**Product**
A wheeled robot that patrols a site by itself and works with human guards.

**Who needs it and why**
- Security firms that guard offices, stations and exhibition grounds.
- Night rounds are long and hard to staff. The robot walks the round, reports to the control room and keeps an intruder busy until a guard arrives.

**What it must do**
- See all round by day and night, and notice heat, smoke and gas.
- Carry speech to and from the control room, and release security fog on command.
- Return to a dock and recharge without help.

**Targets**
- 50 robots a year.
- Pass a door 800 mm wide, fit a lift car 1,400 mm deep, and stand no taller than 1,400 mm.
- At most 185 kg.
- At least 5 km/h on the level.
- 3 hours on patrol at a mean of 300 W, on a 48 V supply.
- Climb and park on ramps of 1 in 8, wet or dry.
- Start from rest over a 20 mm sill on a dry floor.
- Stay upright when pushed with 200 N, 1.2 m above the floor.

**People nearby**
- Stop within 1.4 m of noticing a person, from full speed on the level.
- In lifts and doorways a touch must be harmless.
- A bystander can stop it by hand.
- ISO 13482; stop functions to PL d of ISO 13849-1.

**Surroundings and care**
- Works outdoors in rain.
- A guard with a key can free a dead robot and push it away.
- The fog cartridge is changed on site with hand tools.

**Who builds it**
A small maker of special vehicles. Two fitters assemble each robot, and the shop can't run hardened moulds.

---

**1. What the round asks of the machine**

The nominal mass is 160 kg. The pieces add up to nearer 167 kg, so I calculate with 167 kg, or 1,640 N. About 57% of it (935 N) rests on the driven wheels.
- Ramp of 1 in 8: 1,640 × 0.124 + 33 N of rolling drag = 236 N.
- 20 mm sill under 200 mm casters: 705 N × tan 36.9° = 530 N.
- Push: 200 N × 1.2 m = 240 N m.
- Shock, taken as three times the static load: 1.4 kN on a driven wheel.
- Energy: 300 W × 3 h = 900 Wh.

**2. Four points on the floor, not three**

Two driven wheels steer by their difference in speed, so the robot turns on the spot. A steered axle could not.

One caster in the middle of the nose would be simpler. Its tipping line passes only 143 mm from the centre of mass, and 1,640 × 0.143 / 1.2 = 195 N would overturn the robot. Two casters, 314 mm apart, leave 200 mm even when one has swivelled inward. That gives 273 N.

**3. A soft ride under a head that must not sway**

Each driven wheel hangs on a steel arm, 180 mm from pivot to axle. It swings 8° each way, or 25 mm. The 5.5 N/mm springs act 260 mm from the pivot, so the wheel rate is 5.5 × (260/180)² = 11.5 N/mm. Roll stiffness is then only 29 N m a degree.

A caster lifts at 352 N × 0.314 m = 110 N m. The other 130 N m of the push would heel the body by 4.5°. Stiffer springs would cure that, but both wheels would then hit every sill hard. An 18 mm anti-roll bar of hardened 42CrMo4 adds about 300 N m a degree and leaves both wheels free to rise together. The heel drops to 0.4°.

With one arm at its stop, the bar's 412 mm of rod passes 35 N m a degree × 8° = 280 N m. Its two M10 screws stand 65 mm apart, so each joint sees 4.3 kN. At 45 N m a screw clamps with about 22.5 kN and grips 6.7 kN at a friction of 0.3, which needs blasted, bare faces.

**4. Torque for the ramp, brakes for the stop**

Each 400 W motor gives 1.27 N m. Through 25:1 at 90% that is 28 N m, and two wheels of 300 mm push with 370 N. A ratio of 15:1 would give 229 N, short of the ramp's 236 N. At 6 km/h the motor turns at 2,650 rpm, within its 3,000.

The peak of 60 N m a wheel gives 800 N for the sill, and the gearbox is rated for 110 N m. The hub shaft runs in two 6205 bearings of its own, so the gears carry no weight. Under the shock the outer bearing sees 1,400 × 36.5 / 21 = 2.4 kN, against a static rating of 7.8 kN.

The 2.5 N m spring brakes hold 2.5 × 25 × 2 / 0.15 = 830 N, more than the tyres can pass. A lever behind the lower hatch frees both by cable. Its switch keeps the drives off.

The camera's pan and tilt motors give 0.1 N m. A 0.2 kg load hung 20 mm off the axis needs 0.04 N m.

**5. Stop before the touch, and touch only at a creep**

From 6 km/h, 0.2 s of delay and 1.5 m/s² of braking take 0.33 + 0.93 = 1.26 m. No bumper is that deep, so a safety scanner watches 1.5 m ahead and a radar watches each flank.

In lifts, in doorways and astern, the bumper alone guards, at 0.1 m/s. The foam is taped only to two rows of safety edge, so every level push passes through them. They trip at 3 mm. Delay takes 5 mm and braking 2 to 3 mm, within their 12 mm.

A person in the field causes a stop that clears itself. Either red button, the bumper, the release lever's switch or a wheel speed over its limit causes one that latches and drops contactors and brakes.

With a button in the rear recess alone, a person in front would have to reach 860 mm past the bumper's front. So a second one sits in the face panel, 982 mm above the floor and 265 mm behind the bumper's front. The 3 mm panel would give under a blow, so the seat behind it leans on a 4 mm wall between the ribs. A blow of 150 N bends that wall to 75 N × 108 mm / 69 mm³ = 117 MPa; 5052-H32 yields at 160 MPa or more.

**6. One base, two ribs**

The base is a 6 mm S235 deck welded to two rails of 30 × 50 × 2. At three times the weight over 680 mm, the rails alone bear 836 N m / 8,130 mm³ = 103 MPa, of the 235 MPa at which S235 yields.

Two 5 mm aluminium ribs, 264 mm apart inside, rise to the crown. A tube cage would need a bracket for every unit, while ribs give flat faces for power units, displays and panels. Folded shelves and walls join them. The push pulls one rib up with 190 N m / 0.264 m = 720 N, which bends its feet to about 7 MPa.

**7. Large shells without hardened moulds, and rain at their seams**

Injection moulding is ruled out, and laid-up glass fibre takes too many hours from two fitters. The shells are vacuum-formed, about 3 mm thick: ABS where painted, polycarbonate where light or infrared must pass.

Formed edges vary, so a seal squeezed in the gap alone can't be trusted. Behind four of the five seams across the spine lies a printed gutter. Its 8 mm foam strip is squeezed to 5.8 mm against the panel's inner face, and a hose drains it through the deck. The long seams along the ribs and above the light bands still rely on the gap alone. They need a lap and a drain too, which aren't in the model yet.

**8. Energy, air and leads**

A 48 V, 28 Ah pack holds 1,344 Wh, or 4.5 h at 300 W. It slides out at the rear. Contacts under the belly charge it, and a diode keeps them dead away from the dock.

Two fans draw filtered air up past the computers. The 60 A circuit runs in 10 mm² cores, or 6 mm² where a core serves one motor driver. Motor leads bend near the arm's pivot, and slip rings serve the camera. The fog duct enters an O-ring at each end, so the chest panel pulls straight off it.

**Making**
- Frame, arms, ribs, shelves: laser-cut, bent or welded. Critical holes in frame and arms are finished after welding.
- Bumper carriers and nose bow: cut edges rounded to 1 mm ahead of coating. Paint is thin on square edges, and these would cut the hands that take a bumper off.
- Hubs, rims, shafts, lidar mount, fog nozzle: turned.
- Shells: vacuum-formed and routed. The side walls of the rear recess have 2.8° of draft for this.
- Gutters, seats, lamp pods: printed in ASA, since 50 sets a year justify no tool.
- Bumper: two like halves of skinned foam from one mould.
- Bought: motors, gearboxes, dampers, casters, battery, sensors, computers, locks.

**Assembly and service**
1. Weld and coat the base; build each drive module on the bench and hang it.
2. Fit low sensors, bumper halves, anti-roll bar and casters.
3. Fit air riser, fog unit, ribs and belly pan.
4. Fit power units, displays, the loaded tray, walls and camera; lay the harness.
5. Fit crown, lidar, face and recess panels, then the battery.
6. Press the ball studs of flanks and head shells into the ribs' grommets, then screw the shells fast.
7. Last come the pieces that service removes: chest panel and hatches.

**Check against the brief**
- Door, lift, height: met; 700 × 1,200 × 1,250 mm, against 800, 1,400 and 1,400 mm.
- Mass: met; about 167 kg of 185 kg.
- Speed: met; 6 km/h, where 5 km/h is asked.
- Patrol: met; 4.5 h at 300 W from a new pack, and 3 h as long as age and cold leave 67% of its capacity.
- Ramp: met by calculation when dry; 370 N against 236 N. Parked nose-down at a friction of 0.4, the tyres hold about 330 N against 203 N. Wet ramps are to be tested.
- Sill: to be tested; the driven wheels need a friction of 0.58 to climb it.
- Push: met by calculation; it takes 273 N to overturn, against 200 N.
- Stop: 1.26 m of the 1.4 m by calculation; to be tested.
- Harmless touch, ISO 13482, PL d: to be tested and assessed.
- Stop by hand: met by layout; one latching button behind and one in front, 265 mm behind the bumper's front. Before release the front one is to be tried on a moving robot.
- Rain: not met yet; the long seams need their laps and drains, then a test.
- Sensing, speech, fog, docking: to be tested.
- Pushing a dead robot: to be tested.
- Cartridge: met; four screws free the chest panel.
- 50 robots a year: not shown; the two fitters' hours for each robot are to be worked out.

**Weak spots, one of them still open**
- A push of about 90 N at 1.2 m, or a floor twisted by 3 mm across the track, unloads one caster.
- With the arms on opposite stops, the anti-roll joints would see 8.6 kN and slip. This one is open: before release each joint must get two fitted dowels.
- Only two wheels brake, so ramps over 8° are for dry or non-slip ground.
- A 40 mm kerb from rest would take 940 N, more than the drives give. It needs a run-up.
- Backing 1.4 m out of a lift takes 14 s.
- A wheel change means removing the rear bumper and a flank.

design.py (build123d, millimetres) builds the pieces and their assembly, and ends with product, the parts list, where each made piece names the folder of its shop programs. Its other words: bodies: what moves as one, the first standing still; joins: how the copies of a body hold; joints: a tree, each at 0 in the pose drawn; stops: copies that meet at the end of a range; loops: pins that close a linkage; couples: gears, screws, belts and cables; rolls: how it runs on the floor; springs: their two ends; cables: drawn only; order: each copy with the way it comes from, and how far; show: about six seconds of the product at work; along: threaded on before the wire is fixed; yearly: how many are made in a year; spec: the ratings, loads, sizes and flows of such a product; drives: what moves each axis. Part 1 of 5:

FILE: design.py
"""Security patrol robot: two sprung drive wheels and two casters under formed shells.

x runs to the robot's right, y forward, z up. The hatches are at the rear; dome camera and headlamps at the front.
"""

import functools
import math

from build123d import *


SIDES = (1, -1)  # right, left: copy 1 is the right one
UP, DOWN, AHEAD, BACK, RIGHT, LEFT = (0, 0, 1), (0, 0, -1), (0, 1, 0), (0, -1, 0), (1, 0, 0), (-1, 0, 0)
ON_FLOOR = (Align.CENTER, Align.CENTER, Align.MIN)
CLEAR = {3: 3.4, 4: 4.5, 5: 5.5, 6: 6.6, 8: 9, 10: 11}  # clearance holes
PITCH = {3: 0.5, 4: 0.7, 5: 0.8, 6: 1, 8: 1.25, 10: 1.5, 12: 1.75}
CLINCH_HOLE = 6.4  # M5 self-clinching nut
PANEL_HOLE = 22.5  # IEC 60947-5-1 cut-out for buttons, 22.3 to 22.7

# ---------------------------------------------------------------- skin
SKIN = [  # height, half width, rear, front, sag of the sides, sag of the ends, corner blend
    (160, 338, -579, 579, 12, 42, 75),
    (300, 335, -571, 572, 13, 42, 76),
    (440, 329, -556, 561, 15, 41, 78),
    (520, 321, -538, 547, 17, 40, 80),
    (580, 311, -503, 517, 19, 39, 82),
    (628, 297, -449, 467, 22, 38, 82),
    (675, 280, -388, 406, 24, 35, 78),
    (718, 267, -351, 365, 26, 32, 72),
    (760, 259, -332, 344, 27, 30, 66),
    (800, 255, -321, 334, 27, 29, 62),
    (875, 248, -303, 325, 26, 27, 60),
    (950, 241, -285, 316, 25, 26, 60),
    (1020, 233, -261, 305, 24, 25, 60),
    (1072, 223, -232, 291, 22, 23, 60),
    (1108, 205, -192, 269, 20, 20, 60),
    (1131, 173, -132, 236, 16, 16, 55),
    (1143, 120, -52, 190, 11, 11, 44),
    (1147, 45, 35, 125, 4, 4, 20),
]
WALL, BOND, GAP = 3, 0.1, 2  # shell wall, glue line, gap between panels
FAR = 1300
SPINE_HALF, SHELL_X = 133.5, 136.5
SKIRT_Z, BAND_LOW, BAND_HIGH, BAND_BOND = 183, 761, 801, 0.16  # band and lamp pod are bonded to the flank
UPPER_SEAM_Z, CROWN_REAR, CROWN_FRONT, CROWN_FOOT, FRONT_SEAM_Z = 952, -105, 214, 1132, 676
LOWER_SEAM = 33  # along the skin, above the lower lock
PANEL_FOOT_X, PANEL_LEAN = 222, 2.6  # the plane on which the dark head panel meets its shell
PANEL_FOOT = [(290, 0), (150, -1.2), (-150, -1.2), (-290, 0)]  # its lower edge in that plane, level where the panel bulges
INSET_HALF, INSET_HIGH, INSET_R, INSET_GAP, INSET_LAP = 120, 519, 27, 4, 10  # the opening for the flush black inset, its seam, and the lap of the frame behind both
RECESS_W, RECESS_TOP, RECESS_R, RECESS_BACK, RECESS_DRAFT = 194, 882, 25, -235, (-3, 5)  # its walls have draft
RECESS_BLEND, MOUTH_BLEND = 10, 6
RECESS_MOUTH, RECESS_FLOOR, LEDGE = (-400, 682), 701, (-270, 745)  # floor's y, z at the mouth; its z at the back; the ledge's y, z
DEPTH_W, DEPTH_H, DEPTH_Z, DEPTH_BACK, DEPTH_HOLES = 92, 28, 909, -262, [(-22.5, 0), (22.5, 0)]
SLOT_X, SLOT_LOW, SCOOP_X, SCOOP_D, SCOOP_LOW, POCKET_BACK, POCKET_ROOF = (-116, -70), 938, -54, 26, 929, -266, 958
SCOOP_RIB = (12, 5, 17)  # the wedge in the thumb scoop: width at its root and its crest, height
STOP_AT = (67, RECESS_BACK, 852)
LENS_END, LENS_RIM, LENS_PROUD = 231, 3, 1.3  # tail lens on the rear of each light band
TAPE_W, TAPE_T, TAPE_X = 20, 1, 170  # glass tape behind the butt seams of bands and head panels
LOCK_Z, LOCK_D, LOCK_FLATS, CAM_DEPTH, CAM_REACH = (653, 1003), 19, 16, 35, 40  # cam lock cut-out 19, 16 across flats
DOME_Y, DOME_Z, DOME_D, DOME_HOLE = 338, 850, 144, 144.4  # front end: dome of the pan-tilt camera
EYE_Y, EYE_Z, EYE_D, THERMAL_Y, THERMAL_Z, THERMAL_D = 303, 1030, 28, 317, 942, 14  # fixed cameras over the dome
MIC_D, MIC_DROP = 1.5, 11.5  # port of the front camera's microphone, in the rim under its lens
SEAT_DEEP, SEAT_PLAY, FLANGE_T, EAR, PILOT = 14, 0.6, 2.5, 7, (2.3, 8.5)  # flanges of dome and cameras, on seats behind the face panel
DOME_SKIRT, DOME_PCD = DOME_Y - THERMAL_Y + SEAT_DEEP, 156
NOZZLE_Z, NOZZLE_D, NOZZLE_Y, NOZZLE_HOLE = 420, 100, 552, 100.4  # smoke outlet
NOZZLE_PCD, NOZZLE_THREAD, NOZZLE_FLOOR = 60, 9, 4
POD_END, POD_Z, POD_H, POD_PROUD = 248, 561, 78, 4  # lamp pods on the front shoulders
LAMP_X, LAMP_Y, LAMP_D, LAMP_TUBE, LAMP_HOLE = 205, 493, 44, 49.6, 50  # headlamps
POD_SONAR, BAND_SONAR_Y, SONAR_D, SONAR_RIM, SONAR_SUNK, SONAR_HOLE = (159, 541), -170, 18, 22, 2, 28  # each sonar seats on its rim
SIDE_EYE, SIDE_EYE_W, SIDE_EYE_H = (150, 26), 84, 22  # on the dark panel: forward, up from its foot
LIDAR_Y, LIDAR_Z, LIDAR_D, CROWN_HOLE = 80, 1161, 103, 102
LIDAR_THREAD, LIDAR_DOWELS, DOWEL_D, DOWEL_DEEP = (6.35, 1.27), [(s * 88.9 / 2, 0) for s in SIDES], 4, 6  # the lidar's foot: 1/4-20 and two dowels
BUMPER = (350, -600, 600, 10, 42, 85)  # half width, rear, front, sags, blend
BUMPER_LOW, BUMPER_HIGH, BUMPER_R, BUMPER_DRAFT = 80, 180, (6, 12), 1.8  # draft for its mould
BUMPER_SEAM = 3  # between its two halves, in the middle of each side

# ---------------------------------------------------------------- running gear
WHEEL_D, TYRE_W, RIM_D, TRACK = 300, 60, 220, 540
# The tyre's steel band is bored 219.6, 0.4 tight: 4.7 MPa, which holds 18 kN and 2000 N m at a friction of 0.1. It is drawn stretched onto the rim
TYRE_BORE, TYRE_BAND, RIM_SHOULDER = RIM_D - 0.08, 226, 3
AXLE_Y, AXLE_Z, ARM, ARM_TAIL, SWING = -345, WHEEL_D / 2, 180, 80, 8
PIVOT_Y, DAMPER_Y = AXLE_Y + ARM, AXLE_Y - ARM_TAIL
ARM_X, ARM_T, ARM_BORE, ARM_PCD = 215, 10, 60, 100
PIVOT_D, BUSH_D, PIVOT_OD, PIVOT_X, PIVOT_L = 16, 18, 32, 177, 102
FORK_SPAN, FORK_T, PIVOT_NECK_HOLE = 104.6, 5, 12.2
DAMPER_X, DAMPER_L, STROKE, EYE_W, PIN_D = 172, 204, 36.2, 20, 12
SPRING_OD, SPRING_WIRE, SPRING_COILS, SPRING_FREE, SPRING_SEAT, SPRING_L = 42, 4.5, 14, 176, 27, 135  # 5.5 N/mm: 325 N on each wheel at ride height
ROLL_D, ROLL_R, ROLL_LEG, ROLL_FLAT, ROLL_HOLES = 18, 40, 160, 95, (15, 80)  # anti-roll bar: rod, bends, legs, their flattened ends, and the holes from each tip
ROLL_AHEAD, ROLL_DIP = 72, 18  # its first hole lies so far ahead of the axle, and its legs dip so that it crosses under the arms' pivots
TOWER_SPAN, TOWER_T, TOWER_PLAY = 52, 4, 1  # the end play of the damper's spacers and pin takes up the scatter of the bent, welded tower
HUB_X, WHEEL_X, WHEEL_PCD, RIM_WEB = ARM_X + ARM_T, 284, 60, 8
BEARING_D, BEARING_OD, BEARING_W, BEARING_GAP = 25, 52, 15, 6  # 6205
BEARING_SEAT, SEAL_D = 25.01, 32  # k5, and the land of the lip seal
BEARING_X = (HUB_X + 1, HUB_X + 1 + BEARING_W + BEARING_GAP)
KEY_W, KEY_L, KEY_X, KEY_SUNK = 6, 22, 201, 3.5  # DIN 6885 A 6 x 6 x 22
GEAR_L, STAGE, MOTOR_PCD, COLLAR_SCREW = 87, 5, 90, (12, 5, -77.5)
MOTOR_X, MOTOR_L, BRAKE_L, ENCODER_L = ARM_X - GEAR_L, 72, 24, 18
BRAKE_LEVER, BRAKE_PIVOT, BRAKE_LIFT = 95, 14, 4.5  # a brake's hand release: its length, its pivot's depth in the brake, its swing
CASTER_X, CASTER_Y, CASTER_D, CASTER_H, TRAIL, CASTER_HOLES = 157, 385, 200, 235, 50, (105, 80)

# ---------------------------------------------------------------- frame
DECK_HALF, DECK_END, DECK_R, DECK_Z, DECK_T = 310, 530, 80, 245, 6
DECK_TOP = DECK_Z + DECK_T
ARCH_X, ARCH_HALF = 235, 143
RAIL, RAIL_X, RAIL_L = (30, 50, 2), 217, 940
CROSS, CROSS_Y, CROSS_L = (40, 40, 2), (PIVOT_Y, 150), 464
BEAM, BEAM_NOTCH = (460, 120, DECK_Z - CASTER_H), (140, 50)  # the notch clears the safety scanner
CARRIER_HALF, CARRIER_END, CARRIER_R, CARRIER_T, CARRIER_Z = 317, 548, 80, 3, (90, 168)
CARRIER_SCREW_Z, CARRIER_PLUG_Z, CARRIER_PLUG_X, M12_HOLE = 99, 135, (0, 100), 12.5  # one plug in each half, front and rear
BOW_W, BOW_T, BOW_Z = 20, 6, 157
CARRIER_EDGE = 1  # radius on the cut edges of carriers and bow, for the paint and for the hands that take a bumper off
HANGER_W, HANGER_T, HANGER_FOOT, HANGER_HOLES = 40, 6, 45, [(-30, -10), (-30, 10)]
HANGER_X, HANGER_Y = 160, (-172, 0, 230, 440)  # at the tail and along the sides: none stands in the safety scanner's view
EDGE_W, EDGE_T, EDGE_Z = 15, 18, (113, 156)  # two rows of hollow rubber safety edge, which alone carry the foam
LIP_BACK, TREAD_HALF = 9, 120  # the foam's lip ends so far outside the carrier; where a foot may tread on it, it slides on the carrier's edge
PAN_HALF, PAN_Y, PAN_Z, PAN_T, PAN_LIP = 195, (-458, 95), 72, 2, 26
PAN_DRAINS, PAN_DRAIN_D = [(x, y) for y in (PAN_Y[0] + 20, PAN_Y[1] - 20) for x in (-120, 0, 120)], 10
CHARGE_Y, CHARGE_BLOCK, CONTACT, CONTACT_X = -70, (180, 100, 25), (50, 80, 3), 40
CONTACT_POCKET, CONTACT_SINK, GUIDE_SINK = (CONTACT[0] + 0.4, CONTACT[1] + 0.4, 6), 6.8, 11.4  # countersinks for ISO 10642
CHARGE_EAR, CHARGE_BOSS, POTTING = 10, 130, (30, 70, 7)  # the block's ears lie under the pan; its boss stands up through it, with a potted pocket for each pole
STUD_WINDOW, RING_LUG, CHARGE_LEAD = 25, (1, 9.5, 14), 4  # a ring lug lies on the bare contact: its thickness, and the offset and height of its barrel
RIB_IN, RIB_T, RIB_R, RIB_CLEAR = 132, 5, 8, 1.5
RIB_OUT = RIB_IN + RIB_T
RIB_FEET, FOOT_X = ((-375, -205), (-60, 95), (220, 490)), 160
RIB_WINDOWS = [
    [(-510, 300), (-375, 300), (-375, 505), (-485, 505)],
    [(315, 300), (515, 300), (495, 505), (315, 505)],
    [(-450, 545), (-30, 545), (-30, 690), (-290, 690)],
    [(45, 545), (470, 545), (310, 690), (45, 690)],
    [(-245, 815), (-125, 815), (-125, 965), (-215, 965)],
    [(-75, 815), (115, 815), (115, 1065), (-75, 1065)],
    [(165, 815), (262, 815), (242, 1050), (165, 1050)],
]
RIB_PORTS, RIB_PORT_D = ((-190, 505), (0, 505), (190, 505)), 44
TRAY_T, TRAY_LIP, TRAY_SCREW = 4, 30, 19  # shelves between the ribs: sheet, lip, screw below the top
TRAY_Y, TRAY_Z = (-430, 320), 480
SHELF_Y, SHELF_Z = (220, 300), 790
TOP_Y, TOP_Z = (15, 145), 1121
BULKHEAD_Y, BULKHEAD_Z = 10, (560, 770)
STOP_WALL_Y, STOP_WALL_Z = RECESS_BACK + WALL, (752, 880)
FRONT_STOP_Z, FRONT_WALL_Y, FRONT_WALL_Z = 982, EYE_Y - SEAT_DEEP - 0.5, (948, 1000)  # the front stop button, and the wall just behind its seat
SERVICE_Y, SERVICE_Z, SERVICE_X, SERVICE_ROW = -180, (975, 1090), (-70, 0, 70), 1020
LUG_T, LUG_W, LUG_PAD, LUG_LEG, LUG_HOLE = 2, 24, 22, 34, 22
PANEL_LUG_LEAN, SHELL_LUG_LEAN, CHEST_LUG_LEAN, CHEST_PAD, CHEST_HOLE, WASHER_T = 6, -8.5, 5, 28, 18, 1
BRACKET_T, BRACKET_W, BRACKET_Y, BRACKET_REACH, BRACKET_PAD, BRACKET_LEAN = 3, 40, (-120, 270), 40, 40, 91.3
STUD_COLLAR, STUD_FLANGE, STUD_NECK, STUD_HOLE = 1.5, 2, 6, 12  # ball stud in its rubber grommet
STUD_SEAT = STUD_COLLAR + STUD_FLANGE
HOOK_W, HOOK_LEAN, HATCH_WAY = 24, 93.7, (0, -math.sqrt(0.5), math.sqrt(0.5))
STAY_Y, STAY_Z, TONGUE_Z, HOOK_X, HOOK_REACH, HOOK_DROP = -12, 712, 1058, 88, 48, 14
BAR_D, BAR_X, BAR_THREAD, BUFFER, BUFFER_X = 16, 22, 16, (16, 17), (70, 30)  # lock bars: each lies so far below its lock
RIB_SEAL, SEAL_SUNK = 5, 0.5  # foam strip in the 3 mm gaps: its free width, and its depth under the skin
SEAM_SEAL = 2.5  # foam strip in the 2 mm gaps: 3 wide when free, drawn half squeezed
GUTTER_HALF, GUTTER_DEEP, GUTTER_FLOOR = RIB_IN - 1, 32, 6
GUTTER_LAND, CHANNEL = 10, (-12, 9)  # a gutter's bonded land, and its channel, measured downhill from the seam
LAP_SEAL, LAP_GAP = 8, 5.8  # square foam strip on each lap, and the room that it has under the panel: squeezed by 28%
UPPER_LAP_BACK = -259
DRAIN_AT, DRAIN_THREAD, DRAIN_BORE, NIPPLE_H, NIPPLE_HEX, HOSE_D = (20, 4), 8, 4.5, 16, 4, 8
DECK_DRAINS = [(s * x, y) for x, y in ((270, -60), (110, 255)) for s in SIDES]  # the hoses end here, beside and ahead of the belly pan

# ---------------------------------------------------------------- equipment
BATTERY, BATTERY_Y = (210, 360, 170), -255
DRAWER_HALF, DRAWER_Y, DRAWER_T, DRAWER_H = 112, (-492, -70), 2, 110
GUIDE_X, GUIDE_T, GUIDE_L, GUIDE_Y, GUIDE_HOLES, DRAWER_SCREW_Y = 96, 8, 420, -282, (-90, 20, 170), PAN_Y[0] - 15
FAN, FAN_H, FAN_PITCH, FAN_X, FAN_Y, FAN_HOLE = 80, 25, 71.5, 45, 10, 76
FILTER = (190, 90, 15)
FILTER_PEGS = [(0, FAN_Y + s * (FILTER[1] / 2 + 2.2)) for s in SIDES]  # the mat lies between them
FILTER_Z, FILTER_HOLES, FILTER_POST = TRAY_Z - TRAY_T - FILTER[2] + 1, [(s * 70, TRAY_Y[0] + 15) for s in SIDES], (7.1, 16)  # the holder nips the mat 1 against the tray
RISER_WALL, RISER_FOOT = 2, 12
SPEAKER_Y, SPEAKER_PITCH = 215, 66
SMOKE, SMOKE_Y, DUCT_D, DUCT_WALL, DUCT_Y = (180, 170, 195), 372, 25, 1.5, (447, 567)
DUCT_GROOVE = (DUCT_D + 4, 3.3, 7)  # for an O-ring 25 x 2.5, squeezed by a fifth: diameter, width, depth in the socket
DUCT_LEAD, DUCT_LEAD_ANGLE, DUCT_TIP_R, DUCT_BLEND_R = 2.5, 15, 0.2, 2  # ISO 3601-2 lead-in for the O-ring at each end of the duct, and the radii of its edges
SCANNER_Y, DROP_AT = -510, (275, 488)
GUARD, GUARD_Y, CHEST_LOW, SCAN_SLOT_Y = (107, 102, 80), 488, 208, 475  # the safety scanner looks out 195 above the floor, through a slot across the nose and round both its corners
RADAR_AT, RADAR_PLUG_Z = (215, 455), 16  # a radar on each rib looks out through the flank
LOOKOUT, LOOKOUT_PITCH, LOOKOUT_AT = (28, 36, 20), 24, ((502, 522, -21), (-505, 503, -135))  # sensors that look for a step ahead and astern: y, z, angle of the beam
RELEASE_Y, RELEASE_Z, RELEASE_SWING = AXLE_Y - BRAKE_LEVER, 22, 90  # the lever that frees both brakes, behind the lower hatch
BOWDEN_D, BOWDEN_X, BOWDEN_R, BOWDEN_HOLE = 5, 128, 50, 10
GROMMET_AT, GROMMET_D = ((180, -110), (202, -505), (202, 505)), 32
SPACER_L, DISPLAY, DISPLAY_AT, DISPLAY_HOLES = 40, (320, 160, 15), (20, 960), (240, 120)  # HUB75 P5 module
BAND_BOARD, BAND_BOARD_PITCH, BAND_PLUG_X, BOARD_T = (400, 26), 170, -188, 1.6
SAFETY_BOARD, SAFETY_Y, STANDOFF = (220, 120), -255, 8
BOARD_PLUGS = dict(zip(("supply", "safety", "right brake", "left brake", "lamps", "fans", "heater", "bands"), ((x, 50) for x in range(-70, 90, 20))))
BOARD_PLUGS |= dict(zip(("key", "trigger", "can in", "can out"), ((x, -50) for x in (-60, -30, 55, 80))))
UNIT_FLANGE, RADAR_FLANGE, UNIT_EAR, PLUG_H = 3, 4, 12, 10
SOCKET_PITCH, POST_D, POST_PITCH = 20, 16, 25  # a socket takes one plug; the 60 A cores end in ring lugs on M6 posts, drawn in their boots
UNITS = {  # length, width, height, sockets, posts
    "Motor driver": (130, 100, 34, 6, 2), "Converter 24 V": (136, 100, 38, 2, 0), "Converter 12 V": (136, 100, 38, 3, 0), "Brake resistor": (130, 60, 20, 1, 0),
    "Contactor": (60, 60, 52, 1, 2), "Precharge relay": (60, 50, 26, 3, 0), "Breaker": (50, 60, 50, 0, 2), "Fuse block": (130, 60, 30, 3, 5), "Branch fuses": (140, 40, 24, 7, 0),
    "Navigation computer": (200, 140, 62, 9, 0), "Inertial unit": (30, 40, 14, 1, 0), "Image computer": (200, 120, 58, 10, 0), "Router": (180, 70, 36, 9, 0),
    "Gas sensor": (50, 40, 24, 1, 0), "Charge diode": (60, 60, 26, 3, 0), "Safety controller": (180, 100, 45, 18, 0), "Sensor hub": (120, 60, 24, 12, 0), "Release base": (60, 40, 36, 1, 0),
    "Tilt sensor": (50, 40, 24, 1, 0), "Side radar": (70, 40, 25, 0, 0),
}
GIMBAL_D, GIMBAL_H, GIMBAL_PCD, OUTPUT_PCD, YOKE_X, YOKE_T = 40, 18, 30, 20, 40, 2
CAMERA = (34, 58, 32)


# ---------------------------------------------------------------- helpers
def place(origin, z_dir=UP, x_dir=None):
    return Location(Plane(origin, x_dir=x_dir, z_dir=z_dir))


def grid(dx, dy, x=0, y=0):
    return [(x + i * dx / 2, y + j * dy / 2) for j in SIDES for i in SIDES]


def circle(d, count, start=0):
    return [(d / 2 * math.cos(a), d / 2 * math.sin(a)) for a in (math.radians(start + 360 * k / count) for k in range(count))]


def slab(x0, x1, y0, y1, z0, z1):
    return Solid.make_box(x1 - x0, y1 - y0, z1 - z0, Plane((x0, y0, z0)))


def rod(d, z0, z1, x=0, y=0):
    return Solid.make_cylinder(d / 2, z1 - z0, Plane((x, y, z0)))


def drills(places, d, reach=12):
    """Holes of one size along the z axes of some places."""
    return [rod(d, -reach, reach).moved(p) for p in places]


def half_section(outside, inside=None):
    """What a turned piece is revolved from: diameters and heights, both lists rising."""
    inside = inside or [(0, outside[0][1]), (0, outside[-1][1])]
    return Face(Wire.make_polygon([(d / 2, 0, z) for d, z in outside + inside[::-1]]))


def strip(points, thick, radius=None, plane=Plane.XZ):
    """Side view of a bent strip. The points run along one face and the metal lies to their left; radius is inside the bends."""
    radius, points = radius or thick, [Vector(p) for p in points]
    lefts = [Vector(UP).cross(b - a).normalized() for a, b in zip(points, points[1:])]
    other = [p + (m + n) * (thick / (1 + m.dot(n))) for p, m, n in zip(points, lefts[:1] + lefts, lefts + lefts[-1:])]
    face = Face(Wire.make_polygon(points + other[::-1]))
    for k in range(1, len(points) - 1):
        inner, outer = (other[k], points[k]) if lefts[k - 1].cross(lefts[k]).Z > 0 else (points[k], other[k])
        for corner, r in ((inner, radius), (outer, radius + thick)):
            face = face.fillet_2d(r, [face.vertices().sort_by_distance(corner)[0]])
    return face.moved(plane.location)


def polar(start, length, angle):
    return (start[0] + length * math.cos(math.radians(angle)), start[1] + length * math.sin(math.radians(angle)))


# ---------------------------------------------------------------- the skin, from which all shells are cut
STEPS = [math.hypot(b[0] - a[0], max(abs(v - u) for u, v in zip(a[1:4], b[1:4]))) for a, b in zip(SKIN, SKIN[1:])]
RATES = [[(v - u) / h for u, v in zip(a, b)] for a, b, h in zip(SKIN, SKIN[1:], STEPS)]
SLOPES = [RATES[0], *([(p * g + q * h) / (g + h) for p, q in zip(a, b)] for a, b, h, g in zip(RATES, RATES[1:], STEPS, STEPS[1:])), [0, *RATES[-1][1:]]]


def row(s):
    """The row of SKIN at s along the profile, on smooth curves through the given rows."""
    k = 0
    while k < len(STEPS) - 1 and s > STEPS[k]:
        s, k = s - STEPS[k], k + 1
    t, h = s / STEPS[k], STEPS[k]
    return [(1 + 2 * t) * (1 - t) ** 2 * a + t * (1 - t) ** 2 * h * p + t * t * (3 - 2 * t) * b + t * t * (t - 1) * h * q for a, b, p, q in zip(SKIN[k], SKIN[k + 1], SLOPES[k], SLOPES[k + 1])]


def plan(z, half, rear, front, side_sag, end_sag, blend):
    """A level outline as eight tangent conics (two ends, two sides, four corners), each by its three poles."""
    mid, long = (front + rear) / 2, (front - rear) / 2
    wide, deep = half - side_sag, long - end_sag
    x1, y2 = wide - blend, deep - blend
    drop, lean = end_sag * (x1 / wide) ** 2, side_sag * (y2 / deep) ** 2
    y1, x2, p, q = long - drop, half - lean, 2 * drop / x1, 2 * lean / y2
    x = (x2 - q * (y1 + p * x1 - y2)) / (1 - p * q)
    poles = [(-x1, -y1), (0, -long - drop), (x1, -y1), (x, p * (x - x1) - y1), (x2, -y2), (half + lean, 0), (x2, y2), (x, y1 - p * (x - x1))]
    ring = [(way * u, mid + way * v, z) for way in SIDES for u, v in poles]
    return [(ring[k], ring[k + 1], ring[(k + 2) % 16]) for k in range(0, 16, 2)]


def skin_point(s, conic, t, depth):
    def on(s, t):
        return Vector(*((1 - t) ** 2 * a + 2 * t * (1 - t) * b + t * t * c for a, b, c in zip(*plan(*row(s))[conic])))

    return on(s, t) - (on(s, t + 0.001) - on(s, t - 0.001)).cross(on(s + 0.1, t) - on(s - 0.1, t)).normalized() * depth


@functools.cache
def skin(depth=0, count=48):
    """The whole body as one solid, or what lies a given depth under its surface."""
    rings = []
    for i in range(count + 1):
        net = [[skin_point(sum(STEPS) * i / count, conic, t / 4, depth) for t in range(4)] for conic in range(8)]
        if i in (0, count):
            net = [[Vector(p.X, p.Y, SKIN[-1][0] - depth if i else SKIN[0][0] - depth / 4) for p in points] for points in net]
        rings.append(Wire([Edge.make_spline(net[k] + net[(k + 1) % 8][:1], parameters=[0, 1, 2, 3, 4]) for k in range(8)]))
    return Solid.make_loft(rings)


@functools.cache
def on_skin(start, way, depth=0):
    """Where a line from inside meets the skin, and the outward normal there."""
    if (start[0], way[0]) < (0, 0):  # the left side mirrors the right
        return tuple(Vector(-v.X, v.Y, v.Z) for v in on_skin((-start[0], *start[1:]), (-way[0], *way[1:]), depth))
    point, normal = max(skin(depth).find_intersection_points(Axis(start, way)), key=lambda hit: hit[0].dot(Vector(way)))
    return point, normal * math.copysign(1, normal.dot(Vector(way)))


def seated(where, corners, way, depth=WALL):
    """A place, shifted along a way until the nearest corner of its pad lies a glue line under the shell."""
    short = lambda v: tuple(round(c, 4) for c in v)
    points = [(where * Pos(corner)).position for corner in corners]
    return Pos(way * (min((on_skin(short(p), short(way), depth)[0] - p).dot(way) for p in points) - BOND / 2)) * where


def lug_place(side, at, way, lean, off=0, pad=LUG_PAD):
    """A lug on a rib's inner face (its pad rises) or so far off the outer one (its pad falls), under the shell that passes over it: x across, z out of the skin."""
    face, across = (RIB_IN, -side) if lean > 0 else (RIB_OUT + off, side)
    point, normal = on_skin((side * face, *((at, BAND_HIGH) if way == UP else (0, at))), way, WALL)
    out = Vector(0, normal.Y, normal.Z).normalized()
    corners = [(x, k * LUG_W / 2, z) for x, z in (polar((0, 0), length, lean) for length in (2 * LUG_T, pad)) for k in (-1, 0, 1)]
    return seated(place(point, out, (across, 0, 0)), corners, out)


def square_on_skin(where, lift=0):
    """Where a place's z axis meets the skin, turned square to it."""
    point, normal = on_skin(tuple(where.position), tuple(where.z_axis.direction))
    return place(point + normal * lift, normal, where.y_axis.direction.cross(normal))


def deck_place(start, way, depth, lean, width):
    """A bracket that stands on the deck and is bonded to a shell: x out of the skin, z up."""
    point, normal = on_skin((*start, DECK_TOP + 20), way, depth)
    out = Vector(normal.X, normal.Y, 0).normalized()
    corners = [(x, k * width / 2, z) for x, z in (polar((0, 0), length, lean) for length in (2 * LUG_T, BRACKET_PAD)) for k in SIDES]
    return seated(place((point.X, point.Y, DECK_TOP), UP, out), corners, out, depth)


def on_seam(start, way):
    """The middle of a seam that crosses the spine: z out of the skin, y downhill."""
    point, normal = on_skin(start, way)
    return place((0, point.Y, point.Z), (0, normal.Y, normal.Z), RIGHT if normal.Y > 0 else LEFT)


def axle(side, out, ahead=0):
    """On a drive wheel's axis, so far from the middle: z outward, x forward."""
    return place((side * out, AXLE_Y + ahead, AXLE_Z), (side, 0, 0), AHEAD)


def on_rib(side, y, z, out=0):
    """On a rib's outer face: z outward, y up."""
    return place((side * (RIB_OUT + out), y, z), (side, 0, 0), (0, side, 0))


def in_rib(side, y, z, inward=0):
    return place((side * (RIB_IN - inward), y, z), (-side, 0, 0), (0, side, 0))


def spots(where, points, z=0, flip=False):
    """Places at points of a frame's xy plane; flipped, their z looks the other way."""
    return [where * Location((x, y, z), (180 * flip, 0, 0)) for x, y in points]


def flat(places):
    return [(p.position.X, p.position.Y) for p in places]


def unit_flange(name):
    """A radar's moulded flange is thicker, so its screws end inside the rib, short of the tray's lip."""
    return RADAR_FLANGE if name == "Side radar" else UNIT_FLANGE


def unit_holes(name):
    length, width = UNITS[name][:2]
    return grid(length + UNIT_EAR, width - 16)


def unit_sockets(name):
    """A row along one edge of the top, and a second along the other if one is too short."""
    length, width, _, count, _ = UNITS[name]
    in_row = min(count, length // SOCKET_PITCH)
    return [(SOCKET_PITCH * (k % in_row - (in_row - 1) / 2), SIDES[k // in_row] * (width / 2 - 10)) for k in range(count)]


def unit_posts(name):
    _, width, _, _, count = UNITS[name]
    return [(POST_PITCH * (k - (count - 1) / 2), 10 - width / 2) for k in range(count)]


def ears(d):
    """The two holes in the flange of a round camera."""
    return [(s * (d / 2 + EAR), 0) for s in SIDES]


# ---------------------------------------------------------------- where things sit
HOME = Location()
FLANK_AT, HEAD_AT = ((330, BACK), (740, BACK), (350, AHEAD), (735, AHEAD)), ((1030, BACK), (840, BACK), (830, AHEAD), (930, AHEAD))
SHELL_LUGS = [  # of each shell's four, the first is screwed from behind a hatch; the others carry ball studs
    lug_place(s, at, way, SHELL_LUG_LEAN, STUD_SEAT if k else 0) for heights in (FLANK_AT, HEAD_AT) for s in SIDES for k, (at, way) in enumerate(heights)]
PANEL_LUGS = [lug_place(s, at, way, PANEL_LUG_LEAN) for at, way in ((700, AHEAD), (1025, AHEAD), (-45, UP), (168, UP), (700, BACK), (908, BACK)) for s in SIDES]
CHEST_LUGS = [lug_place(s, z, AHEAD, CHEST_LUG_LEAN, pad=CHEST_PAD) for z in (295, 640) for s in SIDES]  # these stay on the ribs: the chest panel is unscrewed to change the fog cartridge
CHEST_PAD_HOLE = Rot(0, -CHEST_LUG_LEAN, 0) * Pos(CHEST_HOLE, 0, 0)
CHEST_SCREWS = [place(square_on_skin(p).position, p.z_axis.direction) for p in (where * CHEST_PAD_HOLE for where in CHEST_LUGS)]
LUG_NUTS = [p * place((LUG_T, 0, -LUG_HOLE), RIGHT) for p in SHELL_LUGS + PANEL_LUGS + CHEST_LUGS]
CHEST_NUTS = [p * CHEST_PAD_HOLE * place((0, 0, -LUG_T), DOWN) for p in CHEST_LUGS]
SHELL_SCREWS, PANEL_SCREWS = ([p * place((-RIB_T, 0, -LUG_HOLE), LEFT) for p in lugs] for lugs in (SHELL_LUGS[::4], PANEL_LUGS + CHEST_LUGS))
STAYS = [place((s * (RIB_OUT + STUD_SEAT), STAY_Y, STAY_Z), UP, (s, 0, 0)) for s in SIDES]
STAY_HOLE = place((0, 0, 16), LEFT)
BALL_STUDS = [p * place((0, 0, -LUG_HOLE), LEFT) for k, p in enumerate(SHELL_LUGS) if k % 4] + [p * STAY_HOLE for p in STAYS]
BRACKETS = [deck_place((0, y), (s, 0, 0), WALL, BRACKET_LEAN, BRACKET_W) for s in SIDES for y in BRACKET_Y]
BRACKET_SCREWS = [p * place((-BRACKET_REACH, 0, -DECK_T), DOWN) for p in BRACKETS]
HOOKS = [deck_place((s * HOOK_X, 0), BACK, WALL, HOOK_LEAN, HOOK_W) for s in SIDES]
LOCKS = [place(point, normal, Vector(RIGHT).cross(normal)) for point, normal in (on_skin((0, 0, z), BACK) for z in LOCK_Z)]  # x downhill, toward the lock bar
LOWER_GAP = LOCKS[0] * Location((-LOWER_SEAM, 0, 0), 180)  # in the seam over the lower hatch, x uphill
GUTTERS = {"Rear crown": on_seam((0, CROWN_REAR, BAND_HIGH), UP), "Lower": on_seam((0, 0, LOWER_GAP.position.Z), BACK),
           "Front crown": on_seam((0, CROWN_FRONT, BAND_HIGH), UP), "Front": on_seam((0, 0, FRONT_SEAM_Z), AHEAD)}
SPIGOTS, NIPPLES = [p * place((*DRAIN_AT, -GUTTER_DEEP), DOWN) for p in GUTTERS.values()], spots(HOME, DECK_DRAINS, DECK_TOP)
LOCK_BARS = [place((p * Pos(BAR_X, 0, BAR_D / 2 + 0.05 - CAM_DEPTH)).position, RIGHT) for p in LOCKS]
BAR_SCREWS = [on_rib(s, p.position.Y, p.position.Z) for p in LOCK_BARS for s in SIDES]
BUFFERS = [place(*on_skin((s * x, bar.position.Y, bar.position.Z), (0, *list(p.z_axis.direction)[1:]), WALL)) for p, bar, x in zip(LOCKS, LOCK_BARS, BUFFER_X) for s in SIDES]
PANELS = [place((s * PANEL_FOOT_X, 0, BAND_HIGH + GAP), (s * math.cos(math.radians(PANEL_LEAN)), 0, math.sin(math.radians(PANEL_LEAN))), (0, s, 0)) for s in SIDES]
SIDE_EYES = [square_on_skin(p * Pos(s * SIDE_EYE[0], SIDE_EYE[1]), BOND) for s, p in zip(SIDES, PANELS)]
BAND_SONARS = [square_on_skin(on_rib(s, BAND_SONAR_Y, (BAND_LOW + BAND_HIGH) / 2), BOND) for s in SIDES]
POD_SONARS = [place(on_skin((s * POD_SONAR[0], 0, POD_SONAR[1]), AHEAD)[0], AHEAD) * Pos(0, 0, -SONAR_SUNK) for s in SIDES]
LAMPS = [place((s * LAMP_X, LAMP_Y, POD_Z), AHEAD) for s in SIDES]
EYE, THERMAL, DOME, NOZZLE = (place((0, y, z), AHEAD, LEFT) for y, z in ((EYE_Y, EYE_Z), (THERMAL_Y, THERMAL_Z), (DOME_Y, DOME_Z), (NOZZLE_Y, NOZZLE_Z)))
FLANGE_HOLES = spots(DOME, circle(DOME_PCD, 4, 45), -DOME_SKIRT) + spots(THERMAL, ears(THERMAL_D), -SEAT_DEEP) + spots(EYE, ears(EYE_D), -SEAT_DEEP)
NOZZLE_HOLES = circle(NOZZLE_PCD, 3, 90)
SMOKE_OUTLET = place((0, DUCT_Y[0] + 30, NOZZLE_Z), BACK)
DEPTH_CAMERA = place((0, DEPTH_BACK, DEPTH_Z), BACK, RIGHT)
BUTTONS = [place((x, SERVICE_Y, SERVICE_ROW), BACK, RIGHT) for x in SERVICE_X]
STOP = place(STOP_AT, BACK, RIGHT)
FRONT_STOP = place(*on_skin((0, 0, FRONT_STOP_Z), AHEAD))

CARRIER_IN = CARRIER_HALF - CARRIER_T, CARRIER_END - CARRIER_T
HANGERS = [  # x points out
    *(place((s * CARRIER_IN[0], y, DECK_Z), UP, (s, 0, 0)) for s in SIDES for y in HANGER_Y),
    *(place((s * HANGER_X, -CARRIER_IN[1], DECK_Z), UP, BACK) for s in SIDES),
]
HANGER_SCREWS = [screw for p in HANGERS for screw in spots(p, HANGER_HOLES, -HANGER_T, True)]
HANGER_EYES = [place((-HANGER_T, y, CARRIER_SCREW_Z - DECK_Z), LEFT) for _, y in HANGER_HOLES]
CARRIER_SCREWS = sorted((p * eye for p in HANGERS for eye in HANGER_EYES), key=lambda p: p.position.Y < 0)  # ten for the front half, then ten for the rear
CARRIER_PLUGS = [place((x, e * CARRIER_END, CARRIER_PLUG_Z), (0, e, 0)) for e, x in zip(SIDES, CARRIER_PLUG_X)]
ROLL_BAR = Location((0, AXLE_Y + ROLL_AHEAD, AXLE_Z), (-ROLL_DIP, 0, 0)) * Pos(0, -ROLL_HOLES[0], 0)  # between its tips, y along its legs
ROLL_SCREWS = [ROLL_BAR * place((s * (ARM_X - 0.4 * ROLL_D), y, 0), (-s, 0, 0)) for s in SIDES for y in ROLL_HOLES]
CASTERS = [Location((s * CASTER_X, CASTER_Y, 0)) for s in SIDES]
CASTER_BOLTS = [p for caster in CASTERS for p in spots(caster, grid(*CASTER_HOLES), CASTER_H - 6, True)]
FOOT_HOLES = [(s * FOOT_X, y) for s in SIDES for a, b in RIB_FEET for y in (a + 28, b - 28)]
PAN_HOLES = [(x, y) for y in (PAN_Y[0] - 15, PAN_Y[1] + 15) for x in (-170, -40, 40, 170)]
FENDERS = [place((s * ARCH_X, AXLE_Y, DECK_TOP), UP, (s, 0, 0)) for s in SIDES]
FENDER_HOLES = [(18, k * (ARCH_HALF + 17)) for k in SIDES]
GUIDES = [place((s * GUIDE_X, GUIDE_Y, DECK_TOP), UP, (s, 0, 0)) for s in SIDES]
GUIDE_SCREWS = [(s * GUIDE_X, GUIDE_Y + s * y) for s in SIDES for y in GUIDE_HOLES]
DRAWER_HOLES = [(s * GUIDE_X, DRAWER_SCREW_Y) for s in SIDES]
DRAWER_Z = DECK_TOP + GUIDE_T
BATTERY_HOLES = grid(120, 300)
FANS = [Location((s * FAN_X, FAN_Y, TRAY_Z)) for s in SIDES]
FAN_SCREWS = [p for fan in FANS for p in spots(fan, grid(FAN_PITCH, FAN_PITCH), FAN_H)]
RISER, RISER_HOLES = Location((0, FAN_Y, DECK_TOP)), grid(FILTER[0] + RISER_FOOT + 2, 60)
SMOKE_HOLES = grid(140, SMOKE[1] + 20)
SMOKE_SOCKETS = [(50, 0), (-50, 0)]  # heater, trigger
SMOKE_PLUGS = spots(Location((0, SMOKE_Y, DECK_TOP)), SMOKE_SOCKETS, SMOKE[2] + PLUG_H)
SCANNER, GUARD_SCANNER, GUARD_HOLES = place((0, SCANNER_Y, DECK_Z), DOWN, LEFT), place((0, GUARD_Y, DECK_Z), DOWN, RIGHT), grid(80, 24, 0, -16)
DROP_SENSORS = [place((s * DROP_AT[0], DROP_AT[1], DECK_Z), DOWN, RIGHT) for s in SIDES]
SENSOR_HOLES = [(-17, 0), (17, 0)]
SENSOR_SCREWS = [p for sensor in [SCANNER] + DROP_SENSORS for p in spots(sensor, SENSOR_HOLES, -DECK_T, True)] + spots(GUARD_SCANNER, GUARD_HOLES, -DECK_T, True)
LOOKOUTS = [place((s * (RIB_IN - SPACER_L), y, z), (-s, 0, 0), (0, *polar((0, 0), 1, angle))) for s in SIDES for y, z, angle in LOOKOUT_AT]  # x along the beam
LOOKOUT_HOLES, LOOKOUT_PLUGS = [(0, s * LOOKOUT_PITCH / 2) for s in SIDES], [p * Pos(0, 0, LOOKOUT[2]) for p in LOOKOUTS]
LOOKOUT_SPACERS = [spacer for p in LOOKOUTS for spacer in spots(p, LOOKOUT_HOLES, -SPACER_L)]
BOWDEN_HOLES, RELEASE = [(s * BOWDEN_X, RELEASE_Y) for s in SIDES], place((0, RELEASE_Y, TRAY_Z + RELEASE_Z), BACK, RIGHT)
GROMMETS = [(s * x, y) for x, y in GROMMET_AT for s in SIDES]
CHARGE_HOLES = grid(CHARGE_BLOCK[0] - 22, CHARGE_BLOCK[1] - 30)
CONTACT_HOLES = [(s * CONTACT_X, y) for s in SIDES for y in (-25, 25)]
CHARGER = Location((0, CHARGE_Y, PAN_Z - CHARGE_EAR))
RIB_UNITS = [("Motor driver", on_rib(s, -270, 370)) for s in SIDES] + [
    ("Contactor", on_rib(1, -110, 370)), ("Contactor", on_rib(1, 0, 370)), ("Precharge relay", on_rib(1, 95, 370)), ("Brake resistor", on_rib(1, 225, 370)),
    ("Converter 24 V", on_rib(-1, -60, 370)), ("Converter 12 V", on_rib(-1, 130, 370)), ("Charge diode", on_rib(-1, 262, 370)),
    *(("Side radar", on_rib(s, *RADAR_AT)) for s in SIDES),
]
TRAY_UNITS = [(name, Location((x, y, TRAY_Z), 180 * (name == "Breaker"))) for name, x, y in (
    ("Release base", 0, -410), ("Breaker", 82, -352), ("Fuse block", -42, -352), ("Navigation computer", 0, -110), ("Image computer", 0, 120), ("Router", 0, 222),
    ("Branch fuses", -35, 290), ("Inertial unit", 85, 290))]
BULKHEAD_UNITS = [  # the gas sensor stands in the outside air that the fans blow up
    ("Safety controller", place((0, BULKHEAD_Y, 718), BACK, RIGHT)), ("Gas sensor", place((FAN_X, BULKHEAD_Y, 585), BACK, RIGHT)), ("Sensor hub", place((0, BULKHEAD_Y + TRAY_T, 635), AHEAD, LEFT)),
    ("Tilt sensor", place((-95, BULKHEAD_Y, 625), BACK, UP))]
ALL_UNITS = RIB_UNITS + TRAY_UNITS + BULKHEAD_UNITS
RADAR_PLUG = place((0, UNITS["Side radar"][1] / 2 + PLUG_H, RADAR_PLUG_Z), AHEAD)
RIB_SCREWS, TRAY_SCREWS, BULKHEAD_SCREWS = ([screw for name, p in listed for screw in spots(p, unit_holes(name), unit_flange(name))] for listed in (RIB_UNITS, TRAY_UNITS, BULKHEAD_UNITS))
SAFETY, SAFETY_HOLES = Location((0, SAFETY_Y, TRAY_Z + STANDOFF)), grid(208, 108) + [(0, 40), (0, -40)]
SHELF_SCREWS = {  # from outside, through the ribs, into clinch nuts
    "tray": [(y, TRAY_Z - TRAY_SCREW) for y in (-350, -60, 270)],
    "camera": [(y, SHELF_Z - TRAY_SCREW) for y in (SHELF_Y[0] + 15, SHELF_Y[1] - 15)],
    "top": [(y, TOP_Z - TRAY_SCREW) for y in (TOP_Y[0] + 20, TOP_Y[1] - 20)],
    "service": [(SERVICE_Y + TRAY_SCREW, z) for z in (SERVICE_Z[0] + 20, SERVICE_Z[1] - 25)],
    "bulkhead": [(BULKHEAD_Y + TRAY_SCREW, z) for z in (BULKHEAD_Z[0] + 25, BULKHEAD_Z[1] - 25)],
    "stop": [(STOP_WALL_Y + TRAY_SCREW, STOP_WALL_Z[0] + z) for z in (15, 47)],
    "front stop": [(FRONT_WALL_Y - TRAY_SCREW, FRONT_WALL_Z[0] + z) for z in (12, 40)],
}
SHELF_HOLES = [(s, y, z) for points in SHELF_SCREWS.values() for s in SIDES for y, z in points]
DISPLAYS = [on_rib(s, *DISPLAY_AT, SPACER_L) for s in SIDES]
BAND_BOARDS = [on_rib(s, 0, (BAND_LOW + BAND_HIGH) / 2, SPACER_L) for s in SIDES]
BAND_HOLES = [(k * BAND_BOARD_PITCH, 0) for k in (-1, 0, 1)]
DISPLAY_SPACERS = [spacer for p in DISPLAYS for spacer in spots(p, grid(*DISPLAY_HOLES), -SPACER_L)]
BAND_SPACERS = [spacer for p in BAND_BOARDS for spacer in spots(p, BAND_HOLES, -SPACER_L)]
PEDESTAL = Location((0, LIDAR_Y, TOP_Z))
PEDESTAL_HOLES, LIDAR_PORT = circle(80, 3, 90), (0, -19)
ANTENNAS = spots(PEDESTAL, [(s * 90, 0) for s in SIDES])

PAN_MOTOR = Location((0, DOME_Y, SHELF_Z))
TILT_MOTOR = place((YOKE_X, DOME_Y, DOME_Z), LEFT, UP)
GIMBAL = Location((0, DOME_Y, DOME_Z))
CRADLE_X, CAMERA_HOLES = YOKE_X - GIMBAL_H, [(0, -9), (0, 9)]


# ---------------------------------------------------------------- shells
def other_hand(shape, about=Plane.YZ):
    with BuildPart() as part:
        add(shape)
        mirror(about=about, mode=Mode.REPLACE)
    return part.part


def shell(region, openings=(), depth=0, thick=WALL):
    """The part of the skin that lies in a region, one wall thick, less its openings."""
    with BuildPart() as part:
        add(skin(depth))
        add(region, mode=Mode.INTERSECT)
        add(skin(round(depth + thick, 2)), mode=Mode.SUBTRACT)
        for opening in openings:
            add(opening, mode=Mode.SUBTRACT)
    return part.part


def spine(y0, y1, z0, z1, half=SPINE_HALF):
    return slab(-half, half, y0, y1, z0, z1)


def lock_outline():
    with BuildSketch() as outline:
        Circle(LOCK_D / 2 + 0.2)
        Rectangle(2 * LOCK_D, LOCK_FLATS + 0.4, mode=Mode.INTERSECT)
        fillet(outline.vertices(), 2)
    return outline.sketch


def lock_hole(where):
    return extrude(lock_outline(), 10, both=True).moved(where)


def inset_outline(less=0):
    """The lower hatch's opening as seen from behind, or so much less all round; it is open at the skirt."""
    with BuildSketch() as outline, Locations((0, INSET_HIGH - less)):
        RectangleRounded(2 * (INSET_HALF - less), INSET_HIGH - SKIRT_Z + INSET_R - 2 * less + 2, INSET_R - less, align=(Align.CENTER, Align.MAX))
    return outline.sketch


def inset_room(less=0):
    return extrude(Plane.XZ * inset_outline(less), FAR)


def scan_slot():
    """What shells and ribs leave open over the front of the bumper, for the safety scanner."""
    return slab(-FAR, FAR, SCAN_SLOT_Y, FAR, 0, CHEST_LOW)


@functools.cache
def make_right_flank():
    return shell(slab(SHELL_X, FAR, -FAR, FAR, SKIRT_Z, BAND_LOW) - scan_slot(), drills(LAMPS[:1], LAMP_HOLE, 60) + drills(POD_SONARS[:1], SONAR_HOLE, 30))


def make_left_flank():
    return other_hand(make_right_flank())


@functools.cache
def make_right_band():
    return shell(slab(SHELL_X, FAR, -FAR, FAR, BAND_LOW + BAND_BOND, BAND_HIGH), drills(BAND_SONARS[:1], SONAR_D))


def make_left_band():
    return other_hand(make_right_band())


@functools.cache
def make_right_tail_lens():
    return shell(slab(SHELL_X + LENS_RIM, LENS_END, -FAR, 0, BAND_LOW + LENS_RIM, BAND_HIGH - LENS_RIM), depth=-LENS_PROUD, thick=LENS_PROUD - BOND)


def make_left_tail_lens():
    return other_hand(make_right_tail_lens())


@functools.cache
def make_right_band_tape():
    return shell(slab(TAPE_X, FAR, -FAR, FAR, BAND_LOW - TAPE_W / 2, BAND_LOW + TAPE_W / 2), depth=WALL + BOND, thick=TAPE_T)


def make_left_band_tape():
    return other_hand(make_right_band_tape())


@functools.cache
def make_right_panel_tape():
    return shell(slab(-FAR, FAR, 4, FAR, -TAPE_W / 3, TAPE_W / 3).moved(PANELS[0]), depth=WALL + BOND, thick=TAPE_T)


def make_left_panel_tape():
    return other_hand(make_right_panel_tape())


@functools.cache
def make_right_head_shell():
    return shell(slab(SHELL_X, FAR, -FAR, FAR, BAND_HIGH + GAP, FAR), [slab(-FAR, FAR, -100, FAR, -BOND, 100).moved(PANELS[0])])


def make_left_head_shell():
    return other_hand(make_right_head_shell())


@functools.cache
def make_right_head_panel():
    with BuildPart() as part:
        with BuildSketch():
            Polygon(*PANEL_FOOT[::-1], (FAR, FAR), (-FAR, FAR), align=None)
        extrude(amount=100)
        add(skin().moved(PANELS[0].inverse()), mode=Mode.INTERSECT)
        add(skin(WALL).moved(PANELS[0].inverse()), mode=Mode.SUBTRACT)
        with BuildSketch(), Locations(SIDE_EYE):
            RectangleRounded(SIDE_EYE_W, SIDE_EYE_H, 8)
        extrude(amount=50, mode=Mode.SUBTRACT)
    return part.part


def make_left_head_panel():
    return other_hand(make_right_head_panel())


def past_lower_seam(way):
    """What lies above (1) or below (-1) the lower hatch's seam, with the gap."""
    near = -way * GAP / 2
    return slab(*sorted((near, near + way * 150)), -200, 200, -100, 100).moved(LOWER_GAP)


def make_lower_hatch():
    return shell(spine(-FAR, -360, SKIRT_Z, 700), [inset_room(), lock_hole(LOCKS[0]), past_lower_seam(1)])


def make_black_inset():
    return shell(inset_room(INSET_GAP) & spine(-FAR, 0, SKIRT_Z, FAR))


def make_inset_frame():
    """Bonded behind the seam, to the hatch and to the inset."""
    return shell(spine(-FAR, 0, SKIRT_Z + 1, INSET_HIGH + INSET_LAP, INSET_HALF + INSET_LAP), [inset_room(INSET_GAP + INSET_LAP)], WALL + BOND)


def make_upper_hatch():
    return shell(spine(-FAR, CROWN_REAR - GAP / 2, UPPER_SEAM_Z + GAP / 2, FAR), [lock_hole(LOCKS[1])])


def make_crown():
    return shell(spine(CROWN_REAR + GAP / 2, CROWN_FRONT - GAP / 2, CROWN_FOOT, FAR), drills([PEDESTAL], CROWN_HOLE, 40))


def make_face_panel():
    openings = drills([DOME], DOME_HOLE, 60) + drills([EYE], EYE_D) + drills([THERMAL], THERMAL_D) + drills([FRONT_STOP], PANEL_HOLE)
    return shell(spine(CROWN_FRONT + GAP / 2, FAR, FRONT_SEAM_Z + GAP / 2, FAR), openings)


def make_chest_panel():
    return shell(spine(0, FAR, CHEST_LOW, FRONT_SEAM_Z - GAP / 2), drills([NOZZLE], NOZZLE_HOLE, 40) + drills(CHEST_SCREWS, CLEAR[6]))


def seat(where, outline, deep, openings):
    """A block that is bonded behind a panel: its front follows the skin, and its flat back lies so deep behind a place."""
    with BuildPart() as part:
        extrude(outline.moved(where * Pos(0, 0, -deep)), 60)
        add(skin(WALL + BOND), mode=Mode.INTERSECT)
        add(openings, mode=Mode.SUBTRACT)
    return part.part


def make_dome_seat():
    with BuildSketch() as outline:
        Circle(DOME_PCD / 2 + 6)
        with Locations((0, THERMAL_Z - DOME_Z - 4)):
            RectangleRounded(THERMAL_D + 4 * EAR, 30, 8)
    bores = drills([DOME], DOME_D + SEAT_PLAY, 60) + drills([THERMAL], THERMAL_D + SEAT_PLAY, 20)
    return seat(DOME, outline.sketch, DOME_SKIRT, bores + drills(FLANGE_HOLES[:6], *PILOT))


def make_camera_seat():
    """It reaches down round the nut of the front stop button, and leans on the wall behind when that is struck."""
    with BuildSketch() as outline:
        SlotOverall(EYE_D + 4 * EAR, EYE_D + 8)
        with Locations((0, FRONT_STOP_Z + 10 - EYE_Z)):
            RectangleRounded(48, 74, 8)
    return seat(EYE, outline.sketch, SEAT_DEEP, drills([EYE], EYE_D + SEAT_PLAY, 20) + drills(FLANGE_HOLES[6:], *PILOT) + drills([FRONT_STOP], 36, 60))


def make_nozzle_seat():
    bores = [rod(NOZZLE_D + SEAT_PLAY, 0, 60).moved(NOZZLE), *drills([NOZZLE], DUCT_D + 7), *drills(spots(NOZZLE, NOZZLE_HOLES), CLEAR[4])]
    return seat(NOZZLE, Circle(NOZZLE_D / 2 + 12), NOZZLE_FLOOR, bores)


def recess(grow):
    """The room of the rear recess with its ledge, or that room grown by a wall."""
    with BuildPart() as part:
        for y, floor, draft in ((*RECESS_MOUTH, RECESS_DRAFT[0]), (RECESS_BACK + grow, RECESS_FLOOR, RECESS_DRAFT[1])):
            with BuildSketch(Plane.XZ.offset(-y)), Locations((0, (floor + RECESS_TOP - draft) / 2)):
                RectangleRounded(RECESS_W + 2 * (grow - draft), RECESS_TOP - draft - floor + 2 * grow, RECESS_R + grow)
        loft()
        with BuildSketch(Plane.YZ), Locations(Location(LEDGE, 3) * Pos(grow, -grow)):
            RectangleRounded(120, 120, 12 - grow, align=(Align.MIN, Align.MAX))
        extrude(amount=RECESS_W, both=True, mode=Mode.SUBTRACT)
        fillet([e for e in part.edges() if e.bounding_box().min.Y > LEDGE[0] - 1 and not tangent_edge(part.part, e)], RECESS_BLEND + grow)
    return part.part


def tangent_edge(shape, edge):
    first, second = (face.normal_at(edge @ 0.5) for face in shape.faces() if any(e.is_same(edge) for e in face.edges()))
    return first.dot(second) > 0.99


@functools.cache
def recessed_skin(depth):
    """The body round the recess, or what lies a given depth under its surface."""
    with BuildPart() as part:
        add(skin(depth))
        add(slab(-FAR, FAR, -440, -180, 400, FAR), mode=Mode.INTERSECT)
        add(recess(depth), mode=Mode.SUBTRACT)
        face = part.faces().filter_by(lambda f: len(f.inner_wires()) == 1).sort_by(SortBy.AREA)[-1]
        fillet(face.inner_wires()[0].edges(), MOUTH_BLEND - depth)
    return part.part


def rear_openings():
    """As seen from behind: the depth camera's window, the slot under the upper hatch and its thumb scoop."""
    top = UPPER_SEAM_Z + 12
    return [
        SlotOverall(DEPTH_W, DEPTH_H).moved(Pos(0, DEPTH_Z)),
        RectangleRounded(SLOT_X[1] - SLOT_X[0], top - SLOT_LOW, 3.5, align=Align.MIN).moved(Pos(SLOT_X[0], SLOT_LOW)),
        SlotOverall(top + 10 - SCOOP_LOW, SCOOP_D, rotation=90).moved(Pos(SCOOP_X, (top + 10 + SCOOP_LOW) / 2)),
    ]


def behind_panel(outlines, floor):
    return [extrude(Plane.XZ.offset(-floor) * outline, 60) for outline in outlines]


def make_recess_panel():
    openings = behind_panel(rear_openings(), -266) + drills([STOP], PANEL_HOLE)
    with BuildPart() as part:
        add(recessed_skin(0))
        add(spine(-410, -200, 640, UPPER_SEAM_Z - GAP / 2), mode=Mode.INTERSECT)
        add([recessed_skin(WALL), past_lower_seam(-1)] + openings, mode=Mode.SUBTRACT)
    return part.part


def make_camera_sleeve():
    room = behind_panel(rear_openings()[:1], DEPTH_BACK)
    with BuildPart() as part:
        with BuildSketch(Plane.XZ.offset(-DEPTH_BACK - WALL)), Locations((0, DEPTH_Z)):
            SlotOverall(DEPTH_W + 2 * WALL, DEPTH_H + 2 * WALL)
        extrude(amount=50)
        add(skin(WALL + BOND), mode=Mode.INTERSECT)
        add(room + drills([DEPTH_CAMERA], 12, 6) + drills(spots(DEPTH_CAMERA, DEPTH_HOLES), CLEAR[3], 6), mode=Mode.SUBTRACT)
    return part.part
